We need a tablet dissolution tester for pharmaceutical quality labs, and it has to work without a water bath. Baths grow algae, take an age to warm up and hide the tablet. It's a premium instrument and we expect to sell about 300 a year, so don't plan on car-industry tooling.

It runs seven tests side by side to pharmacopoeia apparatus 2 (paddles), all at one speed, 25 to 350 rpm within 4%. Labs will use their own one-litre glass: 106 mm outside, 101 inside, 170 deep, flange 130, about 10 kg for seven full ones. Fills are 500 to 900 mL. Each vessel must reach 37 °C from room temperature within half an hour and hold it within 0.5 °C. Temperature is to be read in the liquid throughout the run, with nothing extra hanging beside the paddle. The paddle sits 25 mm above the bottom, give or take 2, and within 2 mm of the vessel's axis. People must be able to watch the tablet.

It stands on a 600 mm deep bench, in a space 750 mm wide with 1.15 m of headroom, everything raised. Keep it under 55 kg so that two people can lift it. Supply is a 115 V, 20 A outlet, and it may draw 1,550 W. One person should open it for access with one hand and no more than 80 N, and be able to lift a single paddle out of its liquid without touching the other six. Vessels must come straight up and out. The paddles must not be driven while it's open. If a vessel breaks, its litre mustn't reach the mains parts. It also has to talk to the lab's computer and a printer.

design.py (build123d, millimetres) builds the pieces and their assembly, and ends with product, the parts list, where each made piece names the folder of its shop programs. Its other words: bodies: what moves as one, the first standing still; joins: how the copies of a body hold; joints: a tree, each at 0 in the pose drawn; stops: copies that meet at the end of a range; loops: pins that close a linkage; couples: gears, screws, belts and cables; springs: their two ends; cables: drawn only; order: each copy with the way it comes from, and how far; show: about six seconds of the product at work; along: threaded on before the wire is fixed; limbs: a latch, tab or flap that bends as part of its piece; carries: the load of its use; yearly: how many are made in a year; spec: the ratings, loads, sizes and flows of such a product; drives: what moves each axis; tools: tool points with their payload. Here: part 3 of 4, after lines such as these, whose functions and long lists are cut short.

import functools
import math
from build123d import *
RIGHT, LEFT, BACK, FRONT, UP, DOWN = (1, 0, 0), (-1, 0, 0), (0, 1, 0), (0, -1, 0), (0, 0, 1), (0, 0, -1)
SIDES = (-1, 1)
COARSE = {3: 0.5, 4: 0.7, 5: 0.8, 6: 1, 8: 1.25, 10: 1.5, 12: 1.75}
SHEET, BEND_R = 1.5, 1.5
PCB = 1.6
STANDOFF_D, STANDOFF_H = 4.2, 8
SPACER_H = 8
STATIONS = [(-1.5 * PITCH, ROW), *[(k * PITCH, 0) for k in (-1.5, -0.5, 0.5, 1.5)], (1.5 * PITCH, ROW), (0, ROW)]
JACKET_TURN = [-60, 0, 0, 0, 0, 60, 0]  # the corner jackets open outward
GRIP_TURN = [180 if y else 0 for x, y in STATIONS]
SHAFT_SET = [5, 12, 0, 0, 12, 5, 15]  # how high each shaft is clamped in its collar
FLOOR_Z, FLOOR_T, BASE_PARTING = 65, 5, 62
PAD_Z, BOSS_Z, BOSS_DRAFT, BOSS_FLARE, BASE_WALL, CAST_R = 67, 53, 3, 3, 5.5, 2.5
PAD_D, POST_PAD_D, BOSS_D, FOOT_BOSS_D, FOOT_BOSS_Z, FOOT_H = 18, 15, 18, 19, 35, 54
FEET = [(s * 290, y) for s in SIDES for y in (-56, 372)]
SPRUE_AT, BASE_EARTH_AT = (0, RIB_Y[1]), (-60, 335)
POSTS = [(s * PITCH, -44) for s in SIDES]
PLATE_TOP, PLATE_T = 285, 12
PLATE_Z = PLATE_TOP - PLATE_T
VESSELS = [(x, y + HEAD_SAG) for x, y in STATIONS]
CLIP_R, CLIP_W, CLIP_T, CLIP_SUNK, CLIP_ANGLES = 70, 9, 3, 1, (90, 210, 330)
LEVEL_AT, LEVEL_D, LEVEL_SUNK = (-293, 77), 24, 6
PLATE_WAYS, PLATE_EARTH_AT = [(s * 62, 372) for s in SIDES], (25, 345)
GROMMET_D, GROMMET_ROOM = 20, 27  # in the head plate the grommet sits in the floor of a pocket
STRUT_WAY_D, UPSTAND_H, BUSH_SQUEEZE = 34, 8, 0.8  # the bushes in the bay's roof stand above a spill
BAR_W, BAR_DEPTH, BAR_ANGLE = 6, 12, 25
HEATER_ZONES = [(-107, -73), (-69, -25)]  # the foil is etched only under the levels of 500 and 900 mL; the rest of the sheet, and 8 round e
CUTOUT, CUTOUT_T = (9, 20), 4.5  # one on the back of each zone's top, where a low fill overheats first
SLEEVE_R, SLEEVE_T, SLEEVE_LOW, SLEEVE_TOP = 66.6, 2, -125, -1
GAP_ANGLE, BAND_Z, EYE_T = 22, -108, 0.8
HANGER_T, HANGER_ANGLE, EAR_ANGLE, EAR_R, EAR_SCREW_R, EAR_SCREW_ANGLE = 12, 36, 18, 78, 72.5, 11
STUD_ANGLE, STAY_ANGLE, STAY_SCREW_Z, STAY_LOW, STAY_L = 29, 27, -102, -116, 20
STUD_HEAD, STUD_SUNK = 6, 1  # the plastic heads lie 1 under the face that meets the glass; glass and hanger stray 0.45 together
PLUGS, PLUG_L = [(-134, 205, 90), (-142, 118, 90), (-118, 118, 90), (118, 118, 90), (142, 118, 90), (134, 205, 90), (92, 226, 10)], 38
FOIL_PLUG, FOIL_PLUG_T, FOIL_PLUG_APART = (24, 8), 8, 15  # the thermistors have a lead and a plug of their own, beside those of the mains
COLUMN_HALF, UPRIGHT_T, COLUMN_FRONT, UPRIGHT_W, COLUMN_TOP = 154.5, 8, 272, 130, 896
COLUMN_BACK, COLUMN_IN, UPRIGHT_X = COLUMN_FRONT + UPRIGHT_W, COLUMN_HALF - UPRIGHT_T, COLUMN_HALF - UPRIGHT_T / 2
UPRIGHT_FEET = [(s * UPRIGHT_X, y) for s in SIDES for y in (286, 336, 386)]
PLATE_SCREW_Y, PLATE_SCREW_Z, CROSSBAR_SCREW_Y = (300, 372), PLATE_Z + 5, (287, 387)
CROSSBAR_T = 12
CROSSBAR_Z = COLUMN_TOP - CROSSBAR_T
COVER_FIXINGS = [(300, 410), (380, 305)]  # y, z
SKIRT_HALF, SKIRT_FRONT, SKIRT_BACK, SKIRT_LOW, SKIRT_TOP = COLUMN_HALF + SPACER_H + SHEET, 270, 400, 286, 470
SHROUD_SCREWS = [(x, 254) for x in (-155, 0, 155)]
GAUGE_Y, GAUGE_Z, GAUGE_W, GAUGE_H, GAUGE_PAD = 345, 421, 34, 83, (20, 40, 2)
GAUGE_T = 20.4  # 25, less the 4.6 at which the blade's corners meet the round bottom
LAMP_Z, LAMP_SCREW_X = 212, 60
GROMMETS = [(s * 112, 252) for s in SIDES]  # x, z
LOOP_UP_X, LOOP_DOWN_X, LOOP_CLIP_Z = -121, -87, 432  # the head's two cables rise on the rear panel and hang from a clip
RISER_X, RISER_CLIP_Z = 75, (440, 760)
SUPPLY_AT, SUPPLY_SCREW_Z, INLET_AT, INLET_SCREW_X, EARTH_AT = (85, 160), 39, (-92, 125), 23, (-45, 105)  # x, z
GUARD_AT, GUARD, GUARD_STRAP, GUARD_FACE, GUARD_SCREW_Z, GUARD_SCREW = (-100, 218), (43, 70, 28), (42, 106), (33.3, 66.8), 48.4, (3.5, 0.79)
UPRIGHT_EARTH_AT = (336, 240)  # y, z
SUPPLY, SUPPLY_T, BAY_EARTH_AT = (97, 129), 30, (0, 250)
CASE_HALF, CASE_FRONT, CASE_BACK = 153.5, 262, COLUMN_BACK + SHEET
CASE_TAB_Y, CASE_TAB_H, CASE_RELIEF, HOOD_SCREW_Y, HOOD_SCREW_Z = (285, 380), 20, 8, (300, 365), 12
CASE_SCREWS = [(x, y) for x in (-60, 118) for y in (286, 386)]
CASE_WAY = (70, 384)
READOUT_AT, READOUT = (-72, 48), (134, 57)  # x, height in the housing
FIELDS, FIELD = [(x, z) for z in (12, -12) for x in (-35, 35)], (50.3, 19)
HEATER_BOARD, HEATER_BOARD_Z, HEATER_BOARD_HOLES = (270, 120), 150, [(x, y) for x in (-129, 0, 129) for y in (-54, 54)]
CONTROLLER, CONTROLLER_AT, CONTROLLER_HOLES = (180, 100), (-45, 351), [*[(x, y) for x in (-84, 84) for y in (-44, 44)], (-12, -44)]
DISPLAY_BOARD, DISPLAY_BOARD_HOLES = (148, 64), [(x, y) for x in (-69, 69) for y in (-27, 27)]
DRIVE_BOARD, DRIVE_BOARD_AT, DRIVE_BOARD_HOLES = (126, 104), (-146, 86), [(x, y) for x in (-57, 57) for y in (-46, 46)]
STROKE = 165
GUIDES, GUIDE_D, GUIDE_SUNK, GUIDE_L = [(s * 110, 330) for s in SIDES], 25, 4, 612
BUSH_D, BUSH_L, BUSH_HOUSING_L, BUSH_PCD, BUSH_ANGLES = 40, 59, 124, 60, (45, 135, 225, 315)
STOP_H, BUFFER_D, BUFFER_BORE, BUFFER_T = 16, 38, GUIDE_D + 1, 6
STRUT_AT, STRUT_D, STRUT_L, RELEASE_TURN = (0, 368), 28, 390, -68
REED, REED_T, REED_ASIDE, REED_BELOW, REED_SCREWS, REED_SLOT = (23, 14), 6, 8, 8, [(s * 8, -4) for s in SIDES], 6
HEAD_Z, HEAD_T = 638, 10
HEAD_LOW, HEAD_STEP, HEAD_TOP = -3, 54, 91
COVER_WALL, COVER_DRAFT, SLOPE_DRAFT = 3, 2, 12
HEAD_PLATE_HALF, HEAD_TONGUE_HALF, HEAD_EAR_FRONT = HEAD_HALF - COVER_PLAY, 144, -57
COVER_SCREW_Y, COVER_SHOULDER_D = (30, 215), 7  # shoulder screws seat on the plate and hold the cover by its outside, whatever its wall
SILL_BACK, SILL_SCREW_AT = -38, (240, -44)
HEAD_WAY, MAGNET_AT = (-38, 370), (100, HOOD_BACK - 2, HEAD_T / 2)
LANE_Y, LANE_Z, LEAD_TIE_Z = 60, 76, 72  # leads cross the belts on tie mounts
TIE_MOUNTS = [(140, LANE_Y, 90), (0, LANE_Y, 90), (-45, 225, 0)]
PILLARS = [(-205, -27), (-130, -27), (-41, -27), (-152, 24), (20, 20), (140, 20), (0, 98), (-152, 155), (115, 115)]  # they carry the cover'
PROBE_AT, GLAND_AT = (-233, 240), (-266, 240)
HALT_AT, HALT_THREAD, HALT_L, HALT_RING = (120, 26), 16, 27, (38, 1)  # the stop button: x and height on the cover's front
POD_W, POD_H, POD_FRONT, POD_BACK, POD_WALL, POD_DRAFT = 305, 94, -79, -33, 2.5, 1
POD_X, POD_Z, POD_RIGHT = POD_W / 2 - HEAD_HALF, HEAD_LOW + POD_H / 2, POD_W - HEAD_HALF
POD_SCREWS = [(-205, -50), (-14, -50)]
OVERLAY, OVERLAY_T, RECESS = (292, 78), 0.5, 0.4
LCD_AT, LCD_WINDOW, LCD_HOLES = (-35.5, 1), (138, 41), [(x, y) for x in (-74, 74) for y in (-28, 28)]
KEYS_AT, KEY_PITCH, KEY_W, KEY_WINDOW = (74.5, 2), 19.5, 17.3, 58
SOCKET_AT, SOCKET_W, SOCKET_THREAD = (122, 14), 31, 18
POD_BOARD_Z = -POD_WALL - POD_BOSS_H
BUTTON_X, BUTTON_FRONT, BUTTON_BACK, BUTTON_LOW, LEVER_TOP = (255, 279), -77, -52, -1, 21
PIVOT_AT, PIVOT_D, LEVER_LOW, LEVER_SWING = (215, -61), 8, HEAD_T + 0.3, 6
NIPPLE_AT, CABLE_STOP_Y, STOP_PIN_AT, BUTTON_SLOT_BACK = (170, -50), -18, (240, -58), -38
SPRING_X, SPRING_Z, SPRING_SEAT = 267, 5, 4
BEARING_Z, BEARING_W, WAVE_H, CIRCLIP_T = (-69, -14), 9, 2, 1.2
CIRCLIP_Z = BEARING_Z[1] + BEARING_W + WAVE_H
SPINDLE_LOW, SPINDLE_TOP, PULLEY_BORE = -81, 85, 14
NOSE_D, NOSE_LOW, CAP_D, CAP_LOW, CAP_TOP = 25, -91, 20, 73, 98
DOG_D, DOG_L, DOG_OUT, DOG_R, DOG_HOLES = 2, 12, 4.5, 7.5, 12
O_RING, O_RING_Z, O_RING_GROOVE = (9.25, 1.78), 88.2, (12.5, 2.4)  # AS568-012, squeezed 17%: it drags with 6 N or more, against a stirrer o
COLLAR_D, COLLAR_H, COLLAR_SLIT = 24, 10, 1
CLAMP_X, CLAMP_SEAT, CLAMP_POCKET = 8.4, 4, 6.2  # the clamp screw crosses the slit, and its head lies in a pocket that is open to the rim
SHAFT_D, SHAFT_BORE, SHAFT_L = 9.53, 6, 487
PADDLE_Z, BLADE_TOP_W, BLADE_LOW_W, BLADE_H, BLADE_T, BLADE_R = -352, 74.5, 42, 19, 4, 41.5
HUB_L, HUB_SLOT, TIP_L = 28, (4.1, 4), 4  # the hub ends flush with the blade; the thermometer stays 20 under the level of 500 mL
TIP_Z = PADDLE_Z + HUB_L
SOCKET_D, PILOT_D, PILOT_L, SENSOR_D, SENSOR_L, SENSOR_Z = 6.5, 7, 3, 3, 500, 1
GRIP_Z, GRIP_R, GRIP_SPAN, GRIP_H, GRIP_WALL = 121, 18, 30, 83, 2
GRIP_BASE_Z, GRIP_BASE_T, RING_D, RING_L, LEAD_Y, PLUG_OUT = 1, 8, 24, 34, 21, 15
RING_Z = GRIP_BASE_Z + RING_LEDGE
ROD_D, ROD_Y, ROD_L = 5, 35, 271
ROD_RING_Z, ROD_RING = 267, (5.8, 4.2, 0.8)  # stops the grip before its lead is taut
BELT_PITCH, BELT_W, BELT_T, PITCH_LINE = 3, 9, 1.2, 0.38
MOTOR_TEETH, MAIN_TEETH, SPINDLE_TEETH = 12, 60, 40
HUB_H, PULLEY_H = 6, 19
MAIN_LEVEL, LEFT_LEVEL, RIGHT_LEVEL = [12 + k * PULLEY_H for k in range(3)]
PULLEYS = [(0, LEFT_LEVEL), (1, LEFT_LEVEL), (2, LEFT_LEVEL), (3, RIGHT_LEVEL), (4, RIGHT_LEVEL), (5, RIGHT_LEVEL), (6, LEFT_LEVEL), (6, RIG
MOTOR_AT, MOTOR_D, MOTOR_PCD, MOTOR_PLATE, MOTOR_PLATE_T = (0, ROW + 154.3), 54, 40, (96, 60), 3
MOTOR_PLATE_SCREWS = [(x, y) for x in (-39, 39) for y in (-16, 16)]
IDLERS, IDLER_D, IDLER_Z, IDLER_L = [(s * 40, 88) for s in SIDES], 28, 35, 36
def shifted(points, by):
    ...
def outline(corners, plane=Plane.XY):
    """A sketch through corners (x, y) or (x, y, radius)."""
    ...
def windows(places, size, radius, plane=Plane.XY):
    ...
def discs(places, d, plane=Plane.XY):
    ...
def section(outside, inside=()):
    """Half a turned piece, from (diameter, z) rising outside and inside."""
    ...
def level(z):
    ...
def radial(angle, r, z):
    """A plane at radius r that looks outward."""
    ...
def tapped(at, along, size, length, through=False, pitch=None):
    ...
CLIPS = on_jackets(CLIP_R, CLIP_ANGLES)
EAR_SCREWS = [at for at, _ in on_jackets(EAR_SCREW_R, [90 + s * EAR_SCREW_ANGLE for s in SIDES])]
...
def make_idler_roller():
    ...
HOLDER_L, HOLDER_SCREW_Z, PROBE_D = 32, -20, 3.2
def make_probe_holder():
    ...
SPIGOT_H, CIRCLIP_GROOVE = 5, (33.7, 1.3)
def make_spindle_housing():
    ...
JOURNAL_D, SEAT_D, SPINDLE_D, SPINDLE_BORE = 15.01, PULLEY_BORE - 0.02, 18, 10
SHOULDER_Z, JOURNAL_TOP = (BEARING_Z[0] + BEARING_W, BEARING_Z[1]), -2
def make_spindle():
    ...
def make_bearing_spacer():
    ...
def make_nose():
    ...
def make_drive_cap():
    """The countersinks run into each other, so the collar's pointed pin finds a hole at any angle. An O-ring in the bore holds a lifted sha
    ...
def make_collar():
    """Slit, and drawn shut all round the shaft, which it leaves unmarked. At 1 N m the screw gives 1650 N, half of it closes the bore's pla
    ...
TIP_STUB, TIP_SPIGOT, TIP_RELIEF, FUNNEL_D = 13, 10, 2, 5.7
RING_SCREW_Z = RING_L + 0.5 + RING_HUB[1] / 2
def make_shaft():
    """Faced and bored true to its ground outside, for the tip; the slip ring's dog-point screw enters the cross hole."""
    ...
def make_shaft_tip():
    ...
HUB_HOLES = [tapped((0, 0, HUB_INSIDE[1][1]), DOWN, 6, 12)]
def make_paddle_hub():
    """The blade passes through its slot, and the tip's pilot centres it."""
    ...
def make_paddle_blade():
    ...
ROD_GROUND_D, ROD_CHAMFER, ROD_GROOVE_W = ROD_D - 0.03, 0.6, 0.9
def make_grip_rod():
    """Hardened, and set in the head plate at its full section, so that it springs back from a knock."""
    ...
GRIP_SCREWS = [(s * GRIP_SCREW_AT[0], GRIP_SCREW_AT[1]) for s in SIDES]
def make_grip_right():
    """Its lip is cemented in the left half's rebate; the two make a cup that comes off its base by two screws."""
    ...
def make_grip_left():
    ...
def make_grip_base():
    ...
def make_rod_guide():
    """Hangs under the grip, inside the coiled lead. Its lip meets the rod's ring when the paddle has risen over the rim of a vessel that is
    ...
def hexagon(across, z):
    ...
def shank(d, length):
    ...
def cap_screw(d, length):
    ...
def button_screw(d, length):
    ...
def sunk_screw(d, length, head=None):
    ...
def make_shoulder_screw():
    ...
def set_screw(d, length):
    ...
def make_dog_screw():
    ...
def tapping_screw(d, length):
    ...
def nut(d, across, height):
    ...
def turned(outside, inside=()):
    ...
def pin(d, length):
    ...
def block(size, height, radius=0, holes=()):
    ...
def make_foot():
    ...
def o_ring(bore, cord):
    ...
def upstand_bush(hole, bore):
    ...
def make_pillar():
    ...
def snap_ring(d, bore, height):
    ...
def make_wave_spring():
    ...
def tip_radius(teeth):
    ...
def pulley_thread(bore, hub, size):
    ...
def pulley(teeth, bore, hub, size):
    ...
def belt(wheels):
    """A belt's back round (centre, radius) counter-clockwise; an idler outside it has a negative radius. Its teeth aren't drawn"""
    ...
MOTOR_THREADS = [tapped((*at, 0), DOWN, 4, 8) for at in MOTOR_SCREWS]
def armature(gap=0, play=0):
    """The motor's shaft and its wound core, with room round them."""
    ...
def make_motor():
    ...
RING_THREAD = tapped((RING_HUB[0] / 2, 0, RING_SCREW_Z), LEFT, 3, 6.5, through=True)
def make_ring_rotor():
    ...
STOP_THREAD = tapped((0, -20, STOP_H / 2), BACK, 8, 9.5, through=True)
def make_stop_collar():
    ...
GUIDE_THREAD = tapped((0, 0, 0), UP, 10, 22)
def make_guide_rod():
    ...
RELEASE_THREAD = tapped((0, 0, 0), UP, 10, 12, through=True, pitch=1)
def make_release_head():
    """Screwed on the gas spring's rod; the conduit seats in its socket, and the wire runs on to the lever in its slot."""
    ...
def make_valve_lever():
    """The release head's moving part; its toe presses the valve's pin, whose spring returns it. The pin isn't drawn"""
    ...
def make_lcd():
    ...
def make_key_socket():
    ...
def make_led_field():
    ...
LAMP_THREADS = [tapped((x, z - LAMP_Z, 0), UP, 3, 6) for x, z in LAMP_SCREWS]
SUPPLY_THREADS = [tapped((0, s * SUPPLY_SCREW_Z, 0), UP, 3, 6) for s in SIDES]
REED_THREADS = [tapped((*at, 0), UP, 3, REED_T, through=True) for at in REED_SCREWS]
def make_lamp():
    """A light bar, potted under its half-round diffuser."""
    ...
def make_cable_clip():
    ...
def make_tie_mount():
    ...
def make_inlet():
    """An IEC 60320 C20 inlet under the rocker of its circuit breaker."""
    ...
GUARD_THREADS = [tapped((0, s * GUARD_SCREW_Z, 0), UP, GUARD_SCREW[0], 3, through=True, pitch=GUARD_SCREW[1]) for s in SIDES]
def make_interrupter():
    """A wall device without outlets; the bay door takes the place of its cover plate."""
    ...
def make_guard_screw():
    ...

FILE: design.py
def make_edge_trim():
    """Squeezed between the column cover and the vessel plate, from upright to upright."""
    with BuildPart() as trim:
        extrude(outline([(-1.2, 7), (-1.2, -0.25, 1), (SHEET + 1.2, -0.25, 1), (SHEET + 1.2, 7), (SHEET, 7), (SHEET, 1), (0, 1), (0, 7)], Plane.YZ), COLUMN_IN, both=True)
    return trim.part


def make_heater_plug():
    with BuildPart() as plug:
        extrude(windows([(0, 0)], (PLUG_L, 14), 2), -11)
        extrude(windows([(0, 0)], (14, 5), 1), -13)
    return plug.part


def make_gland():
    with BuildPart() as gland:
        revolve(section([(12, -8), (12, 5.5), (16.7, 5.5), (16.7, 16), (12, 22)]))
        extrude(hexagon(15, 0), 3.5)
        extrude(discs([(0, 0)], 5, level(-8)), 30, mode=Mode.SUBTRACT)
    return gland.part


def place(x, y, z, way=UP):
    return Location(Plane((x, y, z), z_dir=way))


def facing(x, y, z):
    """Stands a flat piece upright, its top toward the front."""
    return Pos(x, y, z) * Rot(X=90)


HEAD = Pos(0, 0, HEAD_Z)
SPINDLES = [Pos(x, y, HEAD_Z) for x, y in STATIONS]
SHAFTS = [at * Pos(Z=up) for at, up in zip(SPINDLES, SHAFT_SET)]
GRIPS = [at * Pos(Z=GRIP_Z) * Rot(Z=turn) for at, turn in zip(SHAFTS, GRIP_TURN)]
JACKETS = [Pos(x, y, PLATE_Z) * Rot(Z=turn) for (x, y), turn in zip(VESSELS, JACKET_TURN)]
POD = facing(POD_X, POD_FRONT, HEAD_Z + POD_Z)
CASE = Pos(0, 0, COLUMN_TOP)
READOUT_FACE = CASE * facing(READOUT_AT[0], CASE_FRONT, READOUT_AT[1])
BAY, REAR = facing(0, COLUMN_FRONT, 0), facing(0, COLUMN_BACK + SHEET, 0)
MOTOR = HEAD * Pos(*MOTOR_AT, HEAD_T)
STOPS = [Pos(*at, HEAD_Z + HEAD_T + BUFFER_T) for at in GUIDES]
STRUT_ROD_L = HEAD_Z + HEAD_T + 10 - (PAD_Z + STRUT_L - 40)
FLIP = Rot(X=180)
EARTH_STUDS = [REAR * Pos(*EARTH_AT, SHEET), BAY * Pos(*BAY_EARTH_AT) * FLIP]
EARTH_SCREWS = [Pos(*BASE_EARTH_AT, PAD_Z), place(*PLATE_EARTH_AT, PLATE_Z, DOWN), *[place(s * COLUMN_IN, *UPRIGHT_EARTH_AT, (-s, 0, 0)) for s in SIDES]]
WAYS = [*[BAY * Pos(*at) for at in GROMMETS], HEAD * Pos(*HEAD_WAY, HEAD_T - SHEET), CASE * Pos(*CASE_WAY)]
CABLE_CLIPS = [(LOOP_UP_X, 380), (LOOP_DOWN_X, LOOP_CLIP_Z), *[(RISER_X, z) for z in RISER_CLIP_Z]]
ADJUSTER = HEAD * place(NIPPLE_AT[0], CABLE_STOP_Y + CABLE_STOP[1] / 2, CABLE_Z, BACK)
HALT = place(*HALT_SEAT, HALT_OUT)  # on the head
RELEASE_HEAD = HEAD * Pos(*STRUT_AT, HEAD_T) * Rot(Z=RELEASE_TURN)

if __name__ == "__main__":
    m3x6, m3x8, m4x8, m4x10, m4x16 = button_screw(3, 6), button_screw(3, 8), button_screw(4, 8), button_screw(4, 10), button_screw(4, 16)
    cap_m4x10, cap_m4x16, cap_m5x20, cap_m5x25 = cap_screw(4, 10), cap_screw(4, 16), cap_screw(5, 20), cap_screw(5, 25)
    cap_m3x10, cap_m3x18, cap_m6x20, cap_m6x25, cap_m10x25 = cap_screw(3, 10), cap_screw(3, 18), cap_screw(6, 20), cap_screw(6, 25), cap_screw(10, 25)
    m3x10, m5x20, sunk_m3x10, pod_screw = button_screw(3, 10), button_screw(5, 20), sunk_screw(3, 10, STUD_HEAD), tapping_screw(2.9, 9.5)
    set_m3x5, set_m4x6, set_m8x8, m10_nut = set_screw(3, 5), set_screw(4, 6), set_screw(8, 8), nut(10, 16, 5)
    standoff, spacer, lock_washer, m6_washer = ring(STANDOFF_D, 3, STANDOFF_H), ring(8, 4.3, SPACER_H), ring(8, 4.3, 0.8), ring(12, 6.4, 1.6)
    cable_clip, tie_mount, sensor_plug = make_cable_clip(), make_tie_mount(), turned([(4, -PLUG_OUT), (6.5, 3 - PLUG_OUT), (6.5, 0), (5, 0), (5, GRIP_BASE_T)])
    clinch = turned([(STANDOFF_D, -0.9), (STANDOFF_D, 0), (6.3, 0), (6.3, 1.5)], [(3, -0.9), (3, 1.5)])
    grommet = turned([(GROMMET_D, -2), (22, -1), (22, 0), (GROMMET_D, 0), (GROMMET_D, SHEET), (25, SHEET), (25, SHEET + 2)], [(15, -2), (15, SHEET + 2)])
    foot, post, upright, clip, guide, stop, buffer = make_foot(), make_post(), make_upright(), make_clip(), make_guide_rod(), make_stop_collar(), make_buffer()
    sleeve, bar, hanger, heater, cutout, band, plug = make_sleeve(), make_edge_bar(), make_hanger(), make_heater(), block(CUTOUT, CUTOUT_T, 2), make_band(), make_heater_plug()
    stay, pillar, foil_plug, rod_guide, dog_screw, grip_screw = make_heater_stay(), make_pillar(), block(FOIL_PLUG, FOIL_PLUG_T, 2), make_rod_guide(), make_dog_screw(), tapping_screw(2.9, 16)
    dog, sensor = turned([(0.2, 0), (DOG_D, 1.5), (DOG_D, DOG_L - 0.2), (DOG_D - 0.4, DOG_L)]), pin(SENSOR_D, SENSOR_L)
    bush_housing, bushing, led_field = make_bush_housing(), ring(BUSH_D, GUIDE_D + 0.04, BUSH_L), make_led_field()
    housing, spindle, nose, cap, collar, circlip = make_spindle_housing(), make_spindle(), make_nose(), make_drive_cap(), make_collar(), snap_ring(CIRCLIP_GROOVE[0], 27.6, CIRCLIP_T)
    inner_6002, outer_6002, inner_608, outer_608 = ring(20.4, 15, BEARING_W), ring(32, 21, BEARING_W), ring(12.5, 8, 7), ring(22, 13.1, 7)
    wave, bearing_spacer, idler_spacer, friction_ring = make_wave_spring(), make_bearing_spacer(), ring(12, 8.2, IDLER_L - 14), o_ring(*O_RING)
    shaft, tip, hub, blade, rod = make_shaft(), make_shaft_tip(), make_paddle_hub(), make_paddle_blade(), make_grip_rod()
    grip_right, grip_left, grip_base, rotor, stator = make_grip_right(), make_grip_left(), make_grip_base(), make_ring_rotor(), ring(RING_D, 13.06, RING_L)
    spindle_pulley, idler_post, roller = pulley(SPINDLE_TEETH, PULLEY_BORE, 26, 4), make_idler_post(), make_idler_roller()
    r40, idler_r = tip_radius(SPINDLE_TEETH), -IDLER_D / 2
    belt_z = HUB_H + (PULLEY_H - HUB_H - BELT_W) / 2

    assembly = Compound(children=[
        Location() * make_base(),  # Base-1
        *[Pos(*at) * foot for at in FEET],  # Foot
        *[Pos(*at, FOOT_BOSS_Z - 5) * m10_nut for at in FEET],  # Foot nut
        Pos(Z=FLOOR_Z) * make_mirror(),  # Mirror-1
        *[Pos(*at, PAD_Z) * post for at in POSTS],  # Post
        *[place(*at, BOSS_Z, DOWN) * cap_m6x25 for at in POSTS],  # Post foot screw
        *[Pos(*at, PLATE_TOP - 0.05) * sunk_screw(5, 20) for at in POSTS],  # Post top screw
        *[Pos(s * UPRIGHT_X, 0) * upright for s in SIDES],  # Upright
        *[place(*at, BOSS_Z, DOWN) * cap_m5x25 for at in UPRIGHT_FEET],  # Upright screw
        Pos(Z=PLATE_Z) * make_vessel_plate(),  # Vessel plate-1
        *[place(s * COLUMN_HALF, y, PLATE_SCREW_Z, (s, 0, 0)) * cap_m5x20 for s in SIDES for y in PLATE_SCREW_Y],  # Plate screw
        Pos(*LEVEL_AT, PLATE_TOP - LEVEL_SUNK) * turned([(LEVEL_D - 0.2, 0), (LEVEL_D - 0.2, 7), (LEVEL_D - 2, 8), (17, 8), (16, 7), (6, 7.8)]),  # Spirit level-1
        *[Pos(*at, PLATE_TOP - CLIP_SUNK) * Rot(Z=angle) * clip for at, angle in CLIPS],  # Clip
        *[Pos(*at, PLATE_TOP - CLIP_SUNK + CLIP_T - 0.04) * sunk_screw(3, 8) for at, _ in CLIPS],  # Clip screw
        *[at * sleeve for at in JACKETS],  # Sleeve
        *[at * Pos(Z=-HANGER_T) * hanger for at in JACKETS],  # Hanger
        *[place(*at, PLATE_Z - HANGER_T, DOWN) * cap_m3x18 for at in EAR_SCREWS],  # Hanger screw
        *[at * Rot(Z=a) * Pos(BAR_R + BAR_DEPTH / 2, 0, SLEEVE_LOW) * bar for at in JACKETS for a in BAR_ANGLES],  # Edge bar
        *[at * Rot(Z=a) * Pos(FIXING_R + STAY_DEPTH / 2, 0, STAY_LOW) * stay for at in JACKETS for a in STAY_ANGLES],  # Heater stay
        *[at * heater for at in JACKETS],  # Heater
        *[at * radial(a, STUD_R, z).location * FLIP * sunk_m3x10 for at in JACKETS for a, z in HEATER_FIXINGS],  # Heater screw
        *[at * radial(90, BAR_R, top - CUTOUT[1] / 2).location * cutout for at in JACKETS for _, top in HEATER_ZONES],  # Thermal cut-out
        *[at * Pos(Z=BAND_Z) * band for at in JACKETS],  # Jacket spring
        *[at * radial(a, SLEEVE_R + SLEEVE_T + EYE_T, BAND_Z).location * m3x10 for at in JACKETS for a in BAR_ANGLES],  # Jacket screw
        *[Pos(x, y, PLATE_Z) * Rot(Z=turn) * plug for x, y, turn in PLUGS],  # Heater plug
        *[Pos(x, y, PLATE_Z - FOIL_PLUG_T) * Rot(Z=turn) * foil_plug for x, y, turn in FOIL_PLUGS],  # Thermistor plug
        BAY * make_bay_panel(),  # Bay panel-1
        *[BAY * Pos(*at, SHEET) * m4x10 for at in BAY_SCREWS],  # Bay screw
        *[at * grommet for at in WAYS],  # Grommet
        *[Pos(*at, PLATE_TOP) * upstand_bush(GROMMET_D, 15) for at in PLATE_WAYS],  # Cable bush
        BAY * Pos(0, LAMP_Z, SHEET) * make_lamp(),  # Lamp-1
        *[BAY * Pos(*at) * FLIP * m3x6 for at in LAMP_SCREWS],  # Lamp screw

        *[BAY * Pos(*at, SHEET) * FLIP * standoff for at in HEATER_BOARD_POSTS],  # Bay standoff
        BAY * Pos(0, HEATER_BOARD_Z, SHEET - STANDOFF_H) * Rot(Y=180) * make_heater_board(),  # Heater board-1
        *[BAY * Pos(*at, SHEET - STANDOFF_H - PCB) * FLIP * m3x6 for at in HEATER_BOARD_POSTS],  # Heater board screw
        REAR * make_rear_panel(),  # Rear panel-1
        *[REAR * Pos(*at) * FLIP * m4x10 for at in REAR_SCREWS],  # Rear screw
        REAR * make_bay_door(),  # Bay door-1
        *[REAR * Pos(*at) * FLIP * m4x10 for at in DOOR_SCREWS],  # Door screw
        REAR * Pos(*SUPPLY_AT, SHEET) * block(SUPPLY, SUPPLY_T, 1, SUPPLY_THREADS),  # Power supply-1
        *[REAR * Pos(*at) * FLIP * m3x6 for at in SUPPLY_SCREWS],  # Supply screw
        REAR * Pos(*GUARD_AT, SHEET) * make_interrupter(),  # Ground-fault interrupter-1
        *[REAR * Pos(*at) * FLIP * make_guard_screw() for at in GUARD_SCREWS],  # Interrupter screw
        REAR * Pos(*INLET_AT) * make_inlet(),  # Mains inlet-1
        *[REAR * Pos(*at, SHEET) * clinch for at in INLET_SCREWS],  # Inlet nut
        *[REAR * Pos(*at, -3) * FLIP * m3x8 for at in INLET_SCREWS],  # Inlet screw
        *[at * Pos(Z=-SHEET) * turned([(4, 0), (4, 11.5), (3.1, 12)]) for at in EARTH_STUDS],  # Earth stud
        *[at * lock_washer for at in EARTH_STUDS + EARTH_SCREWS],  # Earth washer
        *[at * Pos(Z=0.8) * nut(4, 7, 3.2) for at in EARTH_STUDS],  # Earth nut
        *[at * Pos(Z=0.8) * button_screw(4, 6) for at in EARTH_SCREWS],  # Earth screw
        *[REAR * Pos(*at, SHEET) * cable_clip for at in CABLE_CLIPS],  # Cable clip
        REAR * Pos(*REED_AT, SHEET) * block(REED, REED_T, 1, REED_THREADS),  # Reed switch-1
        *[REAR * Pos(*at) * FLIP * m3x6 for at in shifted(REED_SCREWS, REED_AT)],  # Reed screw
        Pos(Z=SKIRT_LOW) * make_column_cover(),  # Column cover-1
        Pos(0, SKIRT_FRONT, PLATE_TOP) * make_edge_trim(),  # Edge trim-1
        *[place(s * COLUMN_HALF, y, z, (s, 0, 0)) * spacer for s in SIDES for y, z in COVER_FIXINGS],  # Cover spacer
        *[place(s * SKIRT_HALF, y, z, (s, 0, 0)) * m4x16 for s in SIDES for y, z in COVER_FIXINGS],  # Column cover screw
        radial(0, SKIRT_HALF, GAUGE_Z + 24).location * Pos(X=GAUGE_Y) * block(GAUGE_PAD[:2], GAUGE_PAD[2], 2),  # Gauge pad-1
        facing(SKIRT_HALF + GAUGE_PAD[2], GAUGE_Y + GAUGE_T / 2, GAUGE_Z) * make_depth_gauge(),  # Depth gauge-1
        *[Pos(*at, PLATE_TOP - GUIDE_SUNK) * guide for at in GUIDES],  # Guide rod
        *[place(*at, PLATE_Z, DOWN) * cap_m10x25 for at in GUIDES],  # Guide screw
        *[Pos(*at, PLATE_TOP) * make_stop_tube() for at in GUIDES],  # Stop tube
        *[at * stop for at in STOPS],  # Stop collar
        *[at * place(0, -GUIDE_D / 2 - 8, STOP_H / 2, FRONT) * set_m8x8 for at in STOPS],  # Stop screw
        *[Pos(*at, HEAD_Z + HEAD_T) * buffer for at in GUIDES],  # Buffer
        Pos(*STRUT_AT, PAD_Z) * turned([(6.8, -12), (8, -11.4), (8, 0), (STRUT_D - 2, 0), (STRUT_D, 2), (STRUT_D, STRUT_L - 2), (STRUT_D - 4, STRUT_L)], [(0, -12), (0, STRUT_L - STROKE - 45), (10.05, STRUT_L - STROKE - 45), (10.05, STRUT_L)]),  # Gas spring-1
        Pos(*STRUT_AT, PLATE_TOP) * upstand_bush(STRUT_WAY_D, STRUT_D - 0.5),  # Gas spring seal-1
        Pos(Z=CROSSBAR_Z) * make_crossbar(),  # Crossbar-1
        *[place(s * COLUMN_HALF, y, CROSSBAR_Z + CROSSBAR_T / 2, (s, 0, 0)) * m5x20 for s in SIDES for y in CROSSBAR_SCREW_Y],  # Crossbar screw
        CASE * make_display_chassis(),  # Display chassis-1
        *[CASE * Pos(*at, SHEET) * m4x10 for at in CASE_SCREWS],  # Chassis screw
        *[CASE * Pos(*at) * standoff for at in CONTROLLER_POSTS],  # Controller standoff
        CASE * Pos(*CONTROLLER_AT, STANDOFF_H) * make_controller_board(),  # Controller board-1
        *[CASE * Pos(*at, STANDOFF_H + PCB) * m3x6 for at in CONTROLLER_POSTS],  # Controller screw
        *[READOUT_FACE * Pos(*at) * FLIP * standoff for at in DISPLAY_BOARD_HOLES],  # Display standoff
        READOUT_FACE * Pos(Z=-STANDOFF_H - PCB) * make_display_board(),  # Display board-1
        *[READOUT_FACE * Pos(*at, -STANDOFF_H) * led_field for at in FIELDS],  # LED field
        *[READOUT_FACE * Pos(*at, -STANDOFF_H - PCB) * FLIP * m3x6 for at in DISPLAY_BOARD_HOLES],  # Display screw
        READOUT_FACE * make_display_overlay(),  # Display overlay-1
        *[CASE * place(s * (CASE_HALF - SHEET), y, HOOD_SCREW_Z, (-s, 0, 0)) * clinch for s in SIDES for y in HOOD_SCREW_Y],  # Hood nut
        CASE * make_display_hood(),  # Display hood-1
        *[CASE * place(s * (CASE_HALF + SHEET), y, HOOD_SCREW_Z, (s, 0, 0)) * m3x6 for s in SIDES for y in HOOD_SCREW_Y],  # Hood screw
        HEAD * make_head_plate(),  # Head plate-1
        *[HEAD * Pos(*at) * bush_housing for at in GUIDES],  # Bush housing
        *[HEAD * Pos(*at, BUSH_LIP - BUSH_HOUSING_L + k * BUSH_L) * bushing for at in GUIDES for k in range(2)],  # Ball bushing
        *[HEAD * Pos(*at, HEAD_T) * cap_m5x20 for at in BUSH_SCREWS],  # Bush screw
        Pos(*STRUT_AT, PAD_Z + STRUT_L - 40) * pin(10, STRUT_ROD_L),  # Gas spring rod-1
        HEAD * Pos(*STRUT_AT, -5) * m10_nut,  # Gas spring nut-1
        RELEASE_HEAD * make_release_head(),  # Release head-1
        RELEASE_HEAD * make_valve_lever(),  # Valve lever-1
        HEAD * place(*MAGNET_AT, FRONT) * pin(6, 3),  # Magnet-1
        HEAD * make_shroud(),  # Shroud-1
        *[HEAD * place(*at, -SHEET, DOWN) * cap_m4x10 for at in SHROUD_SCREWS],  # Shroud screw
        HEAD * make_release_lever(),  # Release lever-1
        HEAD * Pos(*PIVOT_AT, HEAD_T) * make_lever_pivot(),  # Lever pivot-1
        HEAD * place(*PIVOT_AT, 0, DOWN) * button_screw(4, 20),  # Pivot screw-1
        HEAD * Pos(*STOP_PIN_AT) * pin(4, 20),  # Lever stop pin-1
        HEAD * place(SPRING_X, BUTTON_BACK - SPRING_SEAT, SPRING_Z, BACK) * make_button_spring(),  # Button spring-1
        HEAD * Pos(NIPPLE_AT[0], CABLE_STOP_Y, HEAD_T) * make_cable_stop(),  # Cable stop-1
        *[HEAD * Pos(*at, HEAD_T + CABLE_STOP[1]) * cap_m3x18 for at in shifted(CABLE_STOP_SCREWS, (NIPPLE_AT[0], CABLE_STOP_Y))],  # Cable stop screw
        ADJUSTER * Pos(Z=6) * turned([*shank(5, 16), (5, 0), (7, 0), (7, 10)], [(2, -16), (2, 2), (5.2, 2), (5.2, 10)]),  # Cable adjuster-1
        ADJUSTER * nut(5, 8, 2.7),  # Adjuster nut-1
        HEAD * Pos(*NIPPLE_AT, CABLE_Z - 3) * pin(5, 7),  # Cable nipple-1
        *[HEAD * Pos(x, y, HEAD_T) * Rot(Z=turn) * tie_mount for x, y, turn in TIE_MOUNTS],  # Tie mount
        *[HEAD * Pos(*at, HEAD_T) * pillar for at in PILLARS],  # Cover pillar
        MOTOR * make_motor_plate(),  # Motor plate-1
        *[MOTOR * Pos(*at, MOTOR_PLATE_T) * cap_m4x10 for at in MOTOR_PLATE_SCREWS],  # Motor plate screw, thread lock
        MOTOR * make_motor(),  # Motor-1
        *[MOTOR * Pos(*at, MOTOR_PLATE_T) * m4x8 for at in MOTOR_SCREWS],  # Motor screw, thread lock
        MOTOR * armature(),  # Motor shaft-1
        HEAD * Pos(*MOTOR_AT, MAIN_LEVEL + 0.5) * pulley(MOTOR_TEETH, 5, 15, 3),  # Motor pulley-1
        HEAD * Pos(*MOTOR_AT, MAIN_LEVEL + 0.5) * place(0, -7.5, HUB_H / 2, FRONT) * set_m3x5,  # Motor pulley screw-1
        SPINDLES[6] * Pos(Z=MAIN_LEVEL) * pulley(MAIN_TEETH, PULLEY_BORE, 26, 4),  # Main pulley-1
        *[SPINDLES[k] * Pos(Z=z) * spindle_pulley for k, z in PULLEYS],  # Spindle pulley
        *[SPINDLES[k] * place(0, -SEAT_D / 2 - 6, z + HUB_H / 2, FRONT) * set_m4x6 for k, z in [*PULLEYS, (6, MAIN_LEVEL)]],  # Pulley screw
        HEAD * Pos(Z=MAIN_LEVEL + belt_z) * belt([(STATIONS[6], tip_radius(MAIN_TEETH)), (MOTOR_AT, tip_radius(MOTOR_TEETH))]),  # Motor belt-1
        HEAD * Pos(Z=LEFT_LEVEL + belt_z) * belt([*[(STATIONS[k], r40) for k in (6, 0, 1, 2)], (IDLERS[0], idler_r)]),  # Left belt-1
        HEAD * Pos(Z=RIGHT_LEVEL + belt_z) * belt([*[(STATIONS[k], r40) for k in (3, 4, 5, 6)], (IDLERS[1], idler_r)]),  # Right belt-1
        *[HEAD * Pos(*at, HEAD_T) * idler_post for at in IDLERS],  # Idler post
        *[HEAD * Pos(*at, -1.6) * m6_washer for at in IDLERS],  # Idler bolt washer
        *[HEAD * place(*at, -1.6, DOWN) * cap_m6x20 for at in IDLERS],  # Idler bolt
        *[HEAD * Pos(*at, IDLER_Z) * roller for at in IDLERS],  # Idler roller
        *[HEAD * Pos(*at, z) * inner_608 for at in IDLERS for z in (IDLER_Z, IDLER_Z + IDLER_L - 7)],  # Idler bearing inner
        *[HEAD * Pos(*at, z) * outer_608 for at in IDLERS for z in (IDLER_Z, IDLER_Z + IDLER_L - 7)],  # Idler bearing outer
        *[HEAD * Pos(*at, IDLER_Z + 7) * idler_spacer for at in IDLERS],  # Idler spacer
        *[HEAD * Pos(*at, HEAD_T + IDLER_POST_L) * ring(12, 4.3, 1) for at in IDLERS],  # Idler washer
        *[HEAD * Pos(*at, HEAD_T + IDLER_POST_L + 1) * m4x8 for at in IDLERS],  # Idler screw
        *[HEAD * Pos(*at, HEAD_T) * spacer for at in shifted(DRIVE_BOARD_HOLES, DRIVE_BOARD_AT)],  # Board spacer
        HEAD * Pos(*DRIVE_BOARD_AT, HEAD_T + SPACER_H) * make_drive_board(),  # Drive board-1
        *[HEAD * Pos(*at, HEAD_T + SPACER_H + PCB) * m4x16 for at in shifted(DRIVE_BOARD_HOLES, DRIVE_BOARD_AT)],  # Drive board screw
        HEAD * Pos(*PROBE_AT) * make_probe_holder(),  # Probe holder-1
        HEAD * Pos(*PROBE_AT, -HOLDER_L) * turned([(4, -34), (8, -28), (8, 0), (PROBE_D, 0), (PROBE_D, 109), (2, 110)]),  # Calibration probe-1
        HEAD * Pos(*PROBE_AT) * place(PROBE_D / 2 + 12, 0, HOLDER_SCREW_Z, RIGHT) * turned([*shank(3, 12), (3, 0), (6, 0), (6, 5), (10, 5), (10, 8)]),  # Thumb screw-1
        HEAD * place(*GLAND_AT, 0, DOWN) * make_gland(),  # Gland-1
        HEAD * make_head_cover(),  # Head cover-1
        HEAD * HALT * ring(HALT_RING[0], HALT_THREAD + 0.4, HALT_RING[1]),  # Stop label-1
        HEAD * HALT * Pos(Z=HALT_RING[1]) * turned([(HALT_THREAD - 1, -HALT_L), (HALT_THREAD, 0.5 - HALT_L), (HALT_THREAD, 0), (24, 0), (24, 2), (17, 3), (17, 7), (29, 9), (29, 15), (25, 18)]),  # Stop button-1
        HEAD * HALT * Pos(Z=-COVER_WALL - 3) * nut(HALT_THREAD, 19, 3),  # Stop button nut-1
        *[HEAD * place(s * HEAD_PLATE_HALF, y, HEAD_T / 2, (s, 0, 0)) * make_shoulder_screw() for s in SIDES for y in COVER_SCREW_Y],  # Head cover screw
        HEAD * Pos(Z=HEAD_LOW) * make_head_sill(),  # Head sill-1
        HEAD * place(*SILL_SCREW_AT, HEAD_LOW, DOWN) * m4x10,  # Sill screw-1
        POD * make_pod(),  # Pod-1
        *[HEAD * place(*at, HEAD_LOW + 0.25, DOWN) * m4x10 for at in POD_SCREWS],  # Pod screw
        POD * Pos(Z=-RECESS) * make_fascia_overlay(),  # Fascia overlay-1
        POD * Pos(*LCD_AT, POD_BOARD_Z) * make_lcd(),  # LCD-1
        POD * Pos(*KEYS_AT, POD_BOARD_Z) * make_keypad(),  # Keypad-1
        POD * Pos(*KEYS_AT, POD_BOARD_Z - PCB) * make_key_board(),  # Key board-1
        *[POD * Pos(*at, POD_BOARD_Z - PCB) * FLIP * pod_screw for at in POD_BOSSES],  # Fascia screw
        POD * Pos(*SOCKET_AT, OVERLAY_T - RECESS) * make_key_socket(),  # Key socket-1
        POD * Pos(*SOCKET_AT, -POD_WALL - 3) * nut(SOCKET_THREAD, 22, 3),  # Key socket nut-1
        *[at * housing for at in SPINDLES],  # Spindle housing
        *[HEAD * Pos(*at, HEAD_T) * cap_m4x16 for at in HOUSING_SCREWS],  # Housing screw
        *[at * Pos(Z=z) * outer_6002 for at in SPINDLES for z in BEARING_Z],  # Spindle bearing outer
        *[at * Pos(Z=z) * inner_6002 for at in SPINDLES for z in BEARING_Z],  # Spindle bearing inner
        *[at * Pos(Z=SHOULDER_Z[0]) * bearing_spacer for at in SPINDLES],  # Bearing spacer
        *[at * Pos(Z=CIRCLIP_Z - WAVE_H) * wave for at in SPINDLES],  # Wave spring
        *[at * Pos(Z=CIRCLIP_Z) * circlip for at in SPINDLES],  # Circlip
        *[at * spindle for at in SPINDLES],  # Spindle
        *[at * nose for at in SPINDLES],  # Nose
        *[at * cap for at in SPINDLES],  # Drive cap
        *[at * Pos(Z=O_RING_Z) * friction_ring for at in SPINDLES],  # Shaft O-ring
        *[at * Pos(Z=CAP_TOP) * collar for at in SPINDLES],  # Collar
        *[at * Pos(-DOG_R, 0, CAP_TOP - DOG_OUT) * dog for at in SPINDLES],  # Drive pin
        *[at * place(CLAMP_X, CLAMP_SEAT, CAP_TOP + COLLAR_H / 2, BACK) * cap_m3x10 for at in SPINDLES],  # Collar screw
        *[at * Pos(Z=TIP_Z + TIP_L) * shaft for at in SHAFTS],  # Shaft
        *[at * Pos(Z=TIP_Z) * tip for at in SHAFTS],  # Shaft tip
        *[at * Pos(Z=TIP_Z + SENSOR_Z) * sensor for at in SHAFTS],  # Temperature sensor
        *[at * Pos(Z=PADDLE_Z) * hub for at in SHAFTS],  # Paddle hub
        *[at * facing(0, BLADE_T / 2, PADDLE_Z) * blade for at in SHAFTS],  # Paddle blade
        *[at * Pos(Z=GRIP_Z + RING_Z) * rotor for at in SHAFTS],  # Slip ring rotor
        *[at * place(SHAFT_D / 2 + 4.5, 0, GRIP_Z + RING_Z + RING_SCREW_Z, RIGHT) * dog_screw for at in SHAFTS],  # Slip ring screw
        *[at * Pos(Z=RING_Z) * stator for at in GRIPS],  # Slip ring stator
        *[at * Pos(Z=GRIP_BASE_Z) * grip_base for at in GRIPS],  # Grip base
        *[at * Pos(0, LEAD_Y, GRIP_BASE_Z) * sensor_plug for at in GRIPS],  # Sensor plug
        *[at * grip_right for at in GRIPS],  # Grip right
        *[at * grip_left for at in GRIPS],  # Grip left
        *[at * place(*screw, GRIP_BASE_Z, DOWN) * grip_screw for at in GRIPS for screw in GRIP_SCREWS],  # Grip screw
        *[at * Pos(0, ROD_Y, GRIP_BASE_Z) * rod_guide for at in GRIPS],  # Rod guide
        *[HEAD * Pos(*at, HEAD_T) * rod for at in RODS],  # Grip rod
        *[HEAD * Pos(*at, LEAD_TIE_Z) * ring(7.5, ROD_GROUND_D, 2.5) for at in RODS],  # Lead tie
        *[HEAD * Pos(*at, HEAD_T + ROD_RING_Z) * snap_ring(*ROD_RING) for at in RODS],  # Rod ring
    ])


# The product's description
def copies(name, first, last=None):
    return [f"{name}-{k}" for k in range(first, (last or first) + 1)]


def share(name, k, each):
    """The copies that fall to the k-th station or side."""
    return copies(name, each * (k - 1) + 1, each * k)


def one_each(k, *names):
    return [f"{name}-{k}" for name in names]


def made(name, material, finish, **more):
    return {name: {"folder": name.lower().replace(" ", "_"), "material": material, "finish": finish, **more}}


def bought(what, finish, material, grams, **more):
    return {"bought": what, "finish": finish, "material": material, "grams": grams, **more}


def female(holes):
    return [{"male": False, "d": h["tap"], "pitch": h["pitch"], "from": h["at"], "to": [a + b * h["length"] for a, b in zip(h["at"], h["along"])]} for h in holes if "tap" in h]


def male(d, z0, z1, pitch=None):
    return [{"male": True, "d": d, "pitch": pitch or COARSE[d], "from": [0, 0, z0], "to": [0, 0, z1]}]


def spot(frame, x, y, z):
    return tuple((frame * Pos(x, y, z)).position)


def put(names, way=None, travel=30, **more):
    names = [names] if isinstance(names, str) else names
    return {"put": names, "from": list(way), "travel": travel, **more} if way else {"put": names, **more}


def group(name, *steps):
    return {"group": name, "steps": list(steps)}


PAINT, PLASTIC, WHITE, MAROON, BLACK, STEEL = "#cfcfc0 paint", "#cfcfc0 plastic", "#efeee4 plastic", "#5c2630 plastic", "black plastic", "stainless steel"
ALU, ALU_SHEET, INOX, WETTED, ACETAL = "aluminium 6061-T6", "aluminium 5052-H32", "stainless steel 303", "stainless steel 316", "acetal (POM)"
SEVEN, TWO = range(1, 8), (1, 2)
# Screws are stainless A2-70; those in pulleys, slip rings, idlers, the lever's pivot and the posts' tops take thread lock. Ball bearings are sealed, 2RS.
STANDARD = {
    "ISO7380 M3x6": ["Lamp screw", "Heater board screw", "Supply screw", "Controller screw", "Display screw", "Hood screw", "Reed screw"],
    "ISO7380 M3x8": ["Inlet screw"], "ISO7380 M3x10": ["Jacket screw"], "ISO7380 M4x6": ["Earth screw"], "ISO7380 M4x8": ["Motor screw, thread lock", "Idler screw"],
    "ISO7380 M4x10": ["Bay screw", "Rear screw", "Door screw", "Chassis screw", "Pod screw", "Sill screw"],
    "ISO7380 M4x16": ["Column cover screw", "Drive board screw"], "ISO7380 M4x20": ["Pivot screw"], "ISO7380 M5x20": ["Crossbar screw"],
    "ISO4762 M3x10": ["Collar screw"], "ISO4762 M3x18": ["Hanger screw", "Cable stop screw"], "ISO4762 M4x10": ["Shroud screw", "Motor plate screw, thread lock"],
    "ISO4762 M4x16": ["Housing screw"], "ISO4762 M5x20": ["Plate screw", "Bush screw"], "ISO4762 M5x25": ["Upright screw"], "ISO4762 M6x20": ["Idler bolt"],
    "ISO4762 M6x25": ["Post foot screw"], "ISO4762 M10x25": ["Guide screw"], "ISO10642 M3x8": ["Clip screw"],
    "ISO4026 M3x5": ["Motor pulley screw"], "ISO4026 M4x6": ["Pulley screw"], "ISO4026 M8x8": ["Stop screw"], "TAPPING 2.9x9.5": ["Fascia screw"], "TAPPING 2.9x16": ["Grip screw"],
    "ISO4035 M10": ["Foot nut"], "ISO4035 M10x1": ["Gas spring nut"], "ISO4035 M5": ["Adjuster nut"], "ISO4032 M4": ["Earth nut"], "ISO7089 M6": ["Idler bolt washer"],
    "CLINCH M3": ["Inlet nut", "Hood nut"], "STANDOFF M3x8": ["Bay standoff", "Controller standoff", "Display standoff"], "STUD M4x12": ["Earth stud"],
    "ORING 9.25x1.78": ["Shaft O-ring"], "ISO2338 4x20": ["Lever stop pin"], "MAGNET 6x3": ["Magnet"], "GLAND M12": ["Gland"],
    "BEARING 6002": ["Spindle bearing inner", "Spindle bearing outer"], "BEARING 608": ["Idler bearing inner", "Idler bearing outer"],
}
MOTOR_NAME = "permanent-magnet DC servo motor 24 V 50 W, 0.16 N m at 3000 rpm, 54 mm, with 500-line encoder and suppression capacitors"
# The gas spring gives 125 N at the top and 150 N at the bottom, against 175 N of head: released, the head sinks through the oil valve onto its stops, and lies there with 25 N. It is raised with 25 to 50 N.
STRUT_NAME = "rigid-locking gas spring 10/28, 125 N, 20% progression, 170 stroke, with its own valve lock in oil, 1 mm release travel"
RELEASE_NAME = "Bowden release head M10x1 for lockable gas springs, with its 4:1 lever"
RING_NAME = "through-bore slip ring, 3/8 in bore, 4 gold rings, with its own ball bearings"

PIECES = {
    **made("Base", "aluminium A356", PAINT), **made("Mirror", "stainless steel 304", "chrome"), **made("Post", ALU, PAINT, threads=female(POST_HOLES)),
    **made("Vessel plate", ALU, PAINT), **made("Clip", ACETAL, WHITE), **made("Sleeve", "PC", "clear"), **made("Edge bar", "PC", "clear"), **made("Heater stay", "PC", "clear"), **made("Hanger", "PC", "clear"),
    **made("Upright", ALU, PAINT), **made("Crossbar", ALU, PAINT), **made("Bay panel", ALU_SHEET, PAINT), **made("Rear panel", ALU_SHEET, PAINT), **made("Bay door", ALU_SHEET, PAINT),
    **made("Column cover", ALU_SHEET, PAINT), **made("Shroud", ALU_SHEET, PAINT), **made("Display chassis", ALU_SHEET, PAINT), **made("Display hood", ALU_SHEET, PAINT),
    **made("Depth gauge", "ABS", WHITE), **made("Display overlay", "PET", MAROON), **made("Fascia overlay", "PET", MAROON), **made("Keypad", "silicone", "#efeee4 rubber"),
    **made("Head plate", ALU, PAINT, threads=female(HEAD_HOLES)), **made("Head cover", "ABS V0", PLASTIC), **made("Head sill", "ABS V0", PLASTIC), **made("Pod", "ABS V0", PLASTIC),
    **made("Release lever", ACETAL, MAROON), **made("Lever pivot", "brass C360", "brass"), **made("Cable stop", ALU, "aluminium"), **made("Button spring", "stainless steel 304", STEEL),
    **made("Stop tube", ALU, "aluminium"), **made("Buffer", "rubber NBR", "black rubber"), **made("Bush housing", ALU, "aluminium"), **made("Motor plate", "steel DC01", "zinc steel"),
    **made("Idler post", INOX, STEEL), **made("Idler roller", ALU, "aluminium"), **made("Probe holder", ALU, "aluminium", threads=male(8, 2.5, 9)),
    **made("Spindle housing", ALU, PAINT), **made("Spindle", INOX, STEEL), **made("Bearing spacer", ALU, "aluminium"), **made("Nose", ACETAL, "#dcdbcd plastic"), **made("Drive cap", ACETAL, WHITE), **made("Collar", INOX, STEEL),
    **made("Shaft", WETTED, STEEL), **made("Shaft tip", WETTED, STEEL, threads=male(6, -TIP_STUB, -PILOT_L - TIP_RELIEF)), **made("Paddle hub", WETTED, STEEL, threads=female(HUB_HOLES)), **made("Paddle blade", WETTED, STEEL),
    **made("Grip rod", "stainless steel 420", STEEL), **made("Grip right", "ABS", "#969b96 plastic"), **made("Grip left", "ABS", "#969b96 plastic"), **made("Grip base", "ABS", BLACK), **made("Rod guide", ACETAL, BLACK),
    **{name: entry for board_name in ("Heater board", "Controller board", "Display board", "Drive board", "Key board") for name, entry in made(board_name, "FR4", "green plastic").items()},
    **{name: {"bought": what, **({"finish": STEEL} if "screw" in name or "bolt" in name else {})} for what, names in STANDARD.items() for name in names},
    "Post top screw": {"bought": "ISO10642 M5x20", "finish": PAINT},
    "Head cover screw": bought("pan head screw with shoulder DIN 923 M5, shoulder 7 x 6", STEEL, "stainless steel 304", 4.5, threads=male(5, -7, 0)),
    "Slip ring screw": bought("dog-point set screw ISO 4028 M3 x 6", STEEL, "stainless steel 304", 0.2, threads=male(3, -4.5, 0)),
    "Drive pin": bought("taper-nosed locating pin 2 x 12", STEEL, "stainless steel 303", 0.3),
    "Cover pillar": bought("hexagon standoff M3 x 70, male, with a rubber buffer 8 x 8", "aluminium", "aluminium", 5.5, threads=male(3, -6, 0)),
    "Cable bush": bought("rubber cable sleeve for a 20 hole, bore 15, collar 8 high", "black rubber", "rubber", 4),
    "Gas spring seal": bought("rubber sleeve NBR for a 34 hole and a 28 tube, collar 8 high", "black rubber", "rubber", 10),
    "Foot": bought("levelling foot M10 x 38, 41 mm pad", STEEL, "stainless steel 304", 75, threads=male(10, 17, FOOT_H)),
    "Spirit level": bought("circular spirit level 24 x 8", "chrome", "brass", 10),
    "Heater": bought("etched-foil silicone heater 115 V, 100 W upper and 200 W lower zone, 300 x 115, double-insulated (3 kV), with a rib along each end, four fixing pads, a sheathed mains lead, and a 100k thermistor in each zone on a sheathed lead of their own", "#7d130c rubber", "silicone", 68),
    "Heater screw": bought("countersunk socket screw DIN 7991 M3 x 10 in natural PVDF", WHITE, "PVDF", 0.15, threads=male(3, -10, -1.5)),
    "Thermal cut-out": bought("bimetal thermal cut-out 120 C, 250 V 5 A, potted in a silicone case", "#7d130c rubber", "silicone", 3),
    "Jacket spring": bought("stainless extension spring 0.6 x 5, free length 45, in a white silicone sleeve", "#efe8cf plastic", "stainless steel 304", 4),
    "Heater plug": bought("sealed three-pole keyed plug and socket, IP67, 250 V 9 A, on an adhesive mount", WHITE, "PA6 V0", 7),
    "Thermistor plug": bought("sealed two-pole keyed signal plug and socket, IP67, on an adhesive mount", WHITE, "PA6 V0", 2),
    "Earth washer": bought("toothed lock washer DIN 6798 A M4", "zinc steel", "spring steel", 0.2),
    "Cable clip": bought("self-adhesive flat cable clip 28 x 16, for cables to 5 mm", WHITE, "PA6", 1.5),
    "Tie mount": bought("self-adhesive stand-off cable tie mount, 66 high, with its tie", WHITE, "PA6", 4),
    "Lead tie": bought("cable tie 2.5 x 100", BLACK, "PA6", 0.1),
    "Sensor plug": bought("four-pole keyed plug and panel socket, 5 mm", BLACK, "PA6", 2),
    "Cable nipple": bought("solderless Bowden nipple 5 x 7 with its screw", "brass", "brass", 1),
    "Cable adjuster": bought("Bowden cable adjuster M5 x 16", "zinc steel", "steel", 4, threads=male(5, -16, 0)),
    "Gauge pad": bought("pair of self-adhesive hook-and-loop pads 20 x 40", WHITE, "PA6", 1),
    "Grommet": bought("rubber grommet 20 / 15", "black rubber", "rubber", 2),
    "Lamp": bought("sealed LED light bar 24 V 2.4 W, IP67, with a moulded-on lead", WHITE, "PC V0", 110, threads=female(LAMP_THREADS)),
    "Power supply": bought("enclosed power supply 115 V to 24 V 4.5 A, 108 W", "aluminium", "aluminium", 340, threads=female(SUPPLY_THREADS)),
    "Mains inlet": bought("IEC 60320 C20 inlet 250 V 16 A with a two-pole switch that is a 16 A circuit breaker", BLACK, "PA6 V0", 75),
    "Reed switch": bought("flat reed switch 24 V 0.5 A, closing at 2 mT, with two M3 brass inserts", BLACK, "PA6", 4, threads=female(REED_THREADS)),
    "Edge trim": bought("self-adhesive rubber edge trim for 1.5 mm sheet", PLASTIC, "rubber", 7),

    "Cover spacer": bought("aluminium spacer 8 x 4.3 x 8", "aluminium", "aluminium", 1),
    "Board spacer": bought("aluminium spacer 8 x 4.3 x 8", "aluminium", "aluminium", 1),
    "Idler spacer": bought("aluminium spacer 12 x 8.2 x 22", "aluminium", "aluminium", 3.6),
    "Idler washer": bought("large washer ISO 7093 M4", STEEL, "stainless steel 304", 1),
    "Guide rod": bought("hardened and ground linear shaft 25 h6 x 612, one end tapped M10", "chrome", "hardened shaft steel", 2340, threads=female([GUIDE_THREAD])),
    "Ball bushing": bought("linear ball bushing LM25UU", "steel", "bearing steel 100Cr6", 220),
    "Stop collar": bought("shaft collar DIN 705 A 25", "blackened steel", "steel", 92, threads=female([STOP_THREAD])),
    "Gas spring": bought(STRUT_NAME, "black paint", "steel", 650, threads=male(8, -12, 0)),
    "Gas spring rod": bought(STRUT_NAME, "chrome", "steel", 150, threads=male(10, STRUT_ROD_L - 32, STRUT_ROD_L, 1)),
    "Release head": bought(RELEASE_NAME, "zinc steel", "zinc", 45, threads=female([RELEASE_THREAD])),
    "Valve lever": bought(RELEASE_NAME, "zinc steel", "steel", 5),
    "Motor": bought(MOTOR_NAME, "black paint", "steel", 700, threads=female(MOTOR_THREADS)),
    "Motor shaft": bought(MOTOR_NAME, "steel", "steel", 230),
    "Motor pulley": bought("timing pulley HTD 3M, 12 teeth, for 9 mm belt, bore 5", "aluminium", "aluminium", 5, threads=female([pulley_thread(5, 15, 3)])),
    "Main pulley": bought("timing pulley HTD 3M, 60 teeth, for 9 mm belt, bore 14", "aluminium", "aluminium", 88, threads=female([pulley_thread(PULLEY_BORE, 26, 4)])),
    "Spindle pulley": bought("timing pulley HTD 3M, 40 teeth, for 9 mm belt, bore 14", "aluminium", "aluminium", 39, threads=female([pulley_thread(PULLEY_BORE, 26, 4)])),
    "Motor belt": bought("toothed belt HTD 420-3M-9, 3 mm pitch", "black rubber", "rubber", 10),
    "Left belt": bought("toothed belt HTD 864-3M-9, 3 mm pitch", "black rubber", "rubber", 20),
    "Right belt": bought("toothed belt HTD 864-3M-9, 3 mm pitch", "black rubber", "rubber", 20),
    "Wave spring": bought("wave spring washer for a 32 mm bearing, free height 3.2, 60 N at 2", "steel", "spring steel", 1, flexible=True),
    "Circlip": bought("internal circlip DIN 472 32 x 1.2", "blackened steel", "spring steel", 2, flexible=True),
    "Rod ring": bought("round wire snap ring DIN 7993 A 5", STEEL, "spring steel", 0.08, flexible=True),
    "Temperature sensor": bought("mineral-insulated Pt100 insert 3 x 500, class A, four-wire", STEEL, "stainless steel 316", 18),
    "Slip ring rotor": bought(RING_NAME, "aluminium", "aluminium", 12, threads=female([RING_THREAD])),
    "Slip ring stator": bought(RING_NAME, BLACK, "ABS", 20),
    "Calibration probe": bought("Pt100 reference probe 3.2 x 110 with handle and coiled cord", BLACK, "stainless steel 316", 25),
    "Thumb screw": bought("knurled thumb screw M3 x 12", STEEL, "stainless steel 303", 3, threads=male(3, -12, 0)),
    "LCD": bought("backlit graphic LCD module 240 x 64, 5 V 0.8 W", "#dfe9ff plastic", "glass", 120),
    "LED field": bought("red four-digit LED display CC56-12SRWA", "#b0141e plastic", "PC", 8),
    "Key socket": bought("panel socket for a serial memory key, 5 V", BLACK, "PA6", 14, threads=male(SOCKET_THREAD, -24, 0, 1)),
    "Key socket nut": bought("panel nut M18x1", BLACK, "PA6", 2, threads=female([tapped((0, 0, 0), UP, SOCKET_THREAD, 3, pitch=1)])),
    "Stop label": bought("self-adhesive yellow ring 38 x 1 for a stop button", "#f2c811 plastic", "PET", 1.3),
    "Stop button": bought("latching emergency stop button for a 16 hole, 29 mm red head, turned to release, with two normally closed contacts", "#b0141e plastic", "PA6", 20, threads=male(HALT_THREAD, -HALT_L, 0, 1)),
    "Stop button nut": bought("panel nut M16x1", BLACK, "PA6", 2, threads=female([tapped((0, 0, 0), UP, HALT_THREAD, 3, pitch=1)])),
    "Ground-fault interrupter": bought("class A ground-fault interrupter 125 V 20 A without outlets, with test and reset buttons", WHITE, "PA6 V0", 115, threads=female(GUARD_THREADS)),
    "Interrupter screw": bought("slotted cover plate screw 6-32 x 1/4 in", STEEL, "stainless steel 304", 0.8, threads=male(GUARD_SCREW[0], -6, 0, GUARD_SCREW[1])),
}

SPINDLE_PULLEYS = {k: [i + 1 for i, (station, _) in enumerate(PULLEYS) if station == k - 1] for k in SEVEN}
BODIES = {
    "frame": ["Base-1"],
    "head": [
        *one_each(1, "Head plate", "Gas spring rod", "Gas spring nut", "Release head", "Magnet", "Shroud", "Lever pivot", "Pivot screw", "Lever stop pin", "Button spring", "Cable stop", "Motor plate", "Motor",
                  "Motor belt", "Left belt", "Right belt", "Drive board", "Probe holder", "Calibration probe", "Thumb screw", "Gland", "Head cover", "Head sill", "Sill screw", "Pod", "Fascia overlay", "LCD", "Keypad", "Key board", "Key socket", "Key socket nut",
                  "Cable adjuster", "Adjuster nut", "Stop label", "Stop button", "Stop button nut"), "Grommet-3",
        *[c for name, count in {"Bush housing": 2, "Ball bushing": 4, "Bush screw": 8, "Cover pillar": len(PILLARS), "Shroud screw": 3, "Cable stop screw": 2, "Motor plate screw, thread lock": 4, "Motor screw, thread lock": 4, "Idler post": 2, "Idler bolt washer": 2, "Idler bolt": 2,
                                "Idler bearing inner": 4, "Idler spacer": 2, "Idler washer": 2, "Idler screw": 2, "Board spacer": 4, "Drive board screw": 4, "Head cover screw": 4, "Pod screw": 2, "Fascia screw": 8, "Spindle housing": 7,
                                "Housing screw": 21, "Spindle bearing outer": 14, "Bearing spacer": 7, "Wave spring": 7, "Circlip": 7, "Grip rod": 7, "Rod ring": 7, "Lead tie": 7, "Tie mount": 3}.items() for c in copies(name, 1, count)],
    ],
    "release": ["Release lever-1", "Cable nipple-1"],
    "valve lever": ["Valve lever-1"],
    "rotor": one_each(1, "Motor shaft", "Motor pulley", "Motor pulley screw"),
    **{f"idler {k}": [f"Idler roller-{k}", *share("Idler bearing outer", k, 2)] for k in TWO},
    **{f"spindle {k}": [*one_each(k, "Spindle", "Nose", "Drive cap", "Shaft O-ring"), *share("Spindle bearing inner", k, 2), *[c for i in SPINDLE_PULLEYS[k] for c in one_each(i, "Spindle pulley", "Pulley screw")],
                        *(["Main pulley-1", "Pulley screw-9"] if k == 7 else [])] for k in SEVEN},
    **{f"stirrer {k}": one_each(k, "Shaft", "Shaft tip", "Temperature sensor", "Paddle hub", "Paddle blade", "Collar", "Drive pin", "Collar screw", "Slip ring rotor", "Slip ring screw") for k in SEVEN},
    **{f"grip {k}": [*one_each(k, "Grip base", "Grip right", "Grip left", "Slip ring stator", "Sensor plug", "Rod guide"), *share("Grip screw", k, 2)] for k in SEVEN},
}
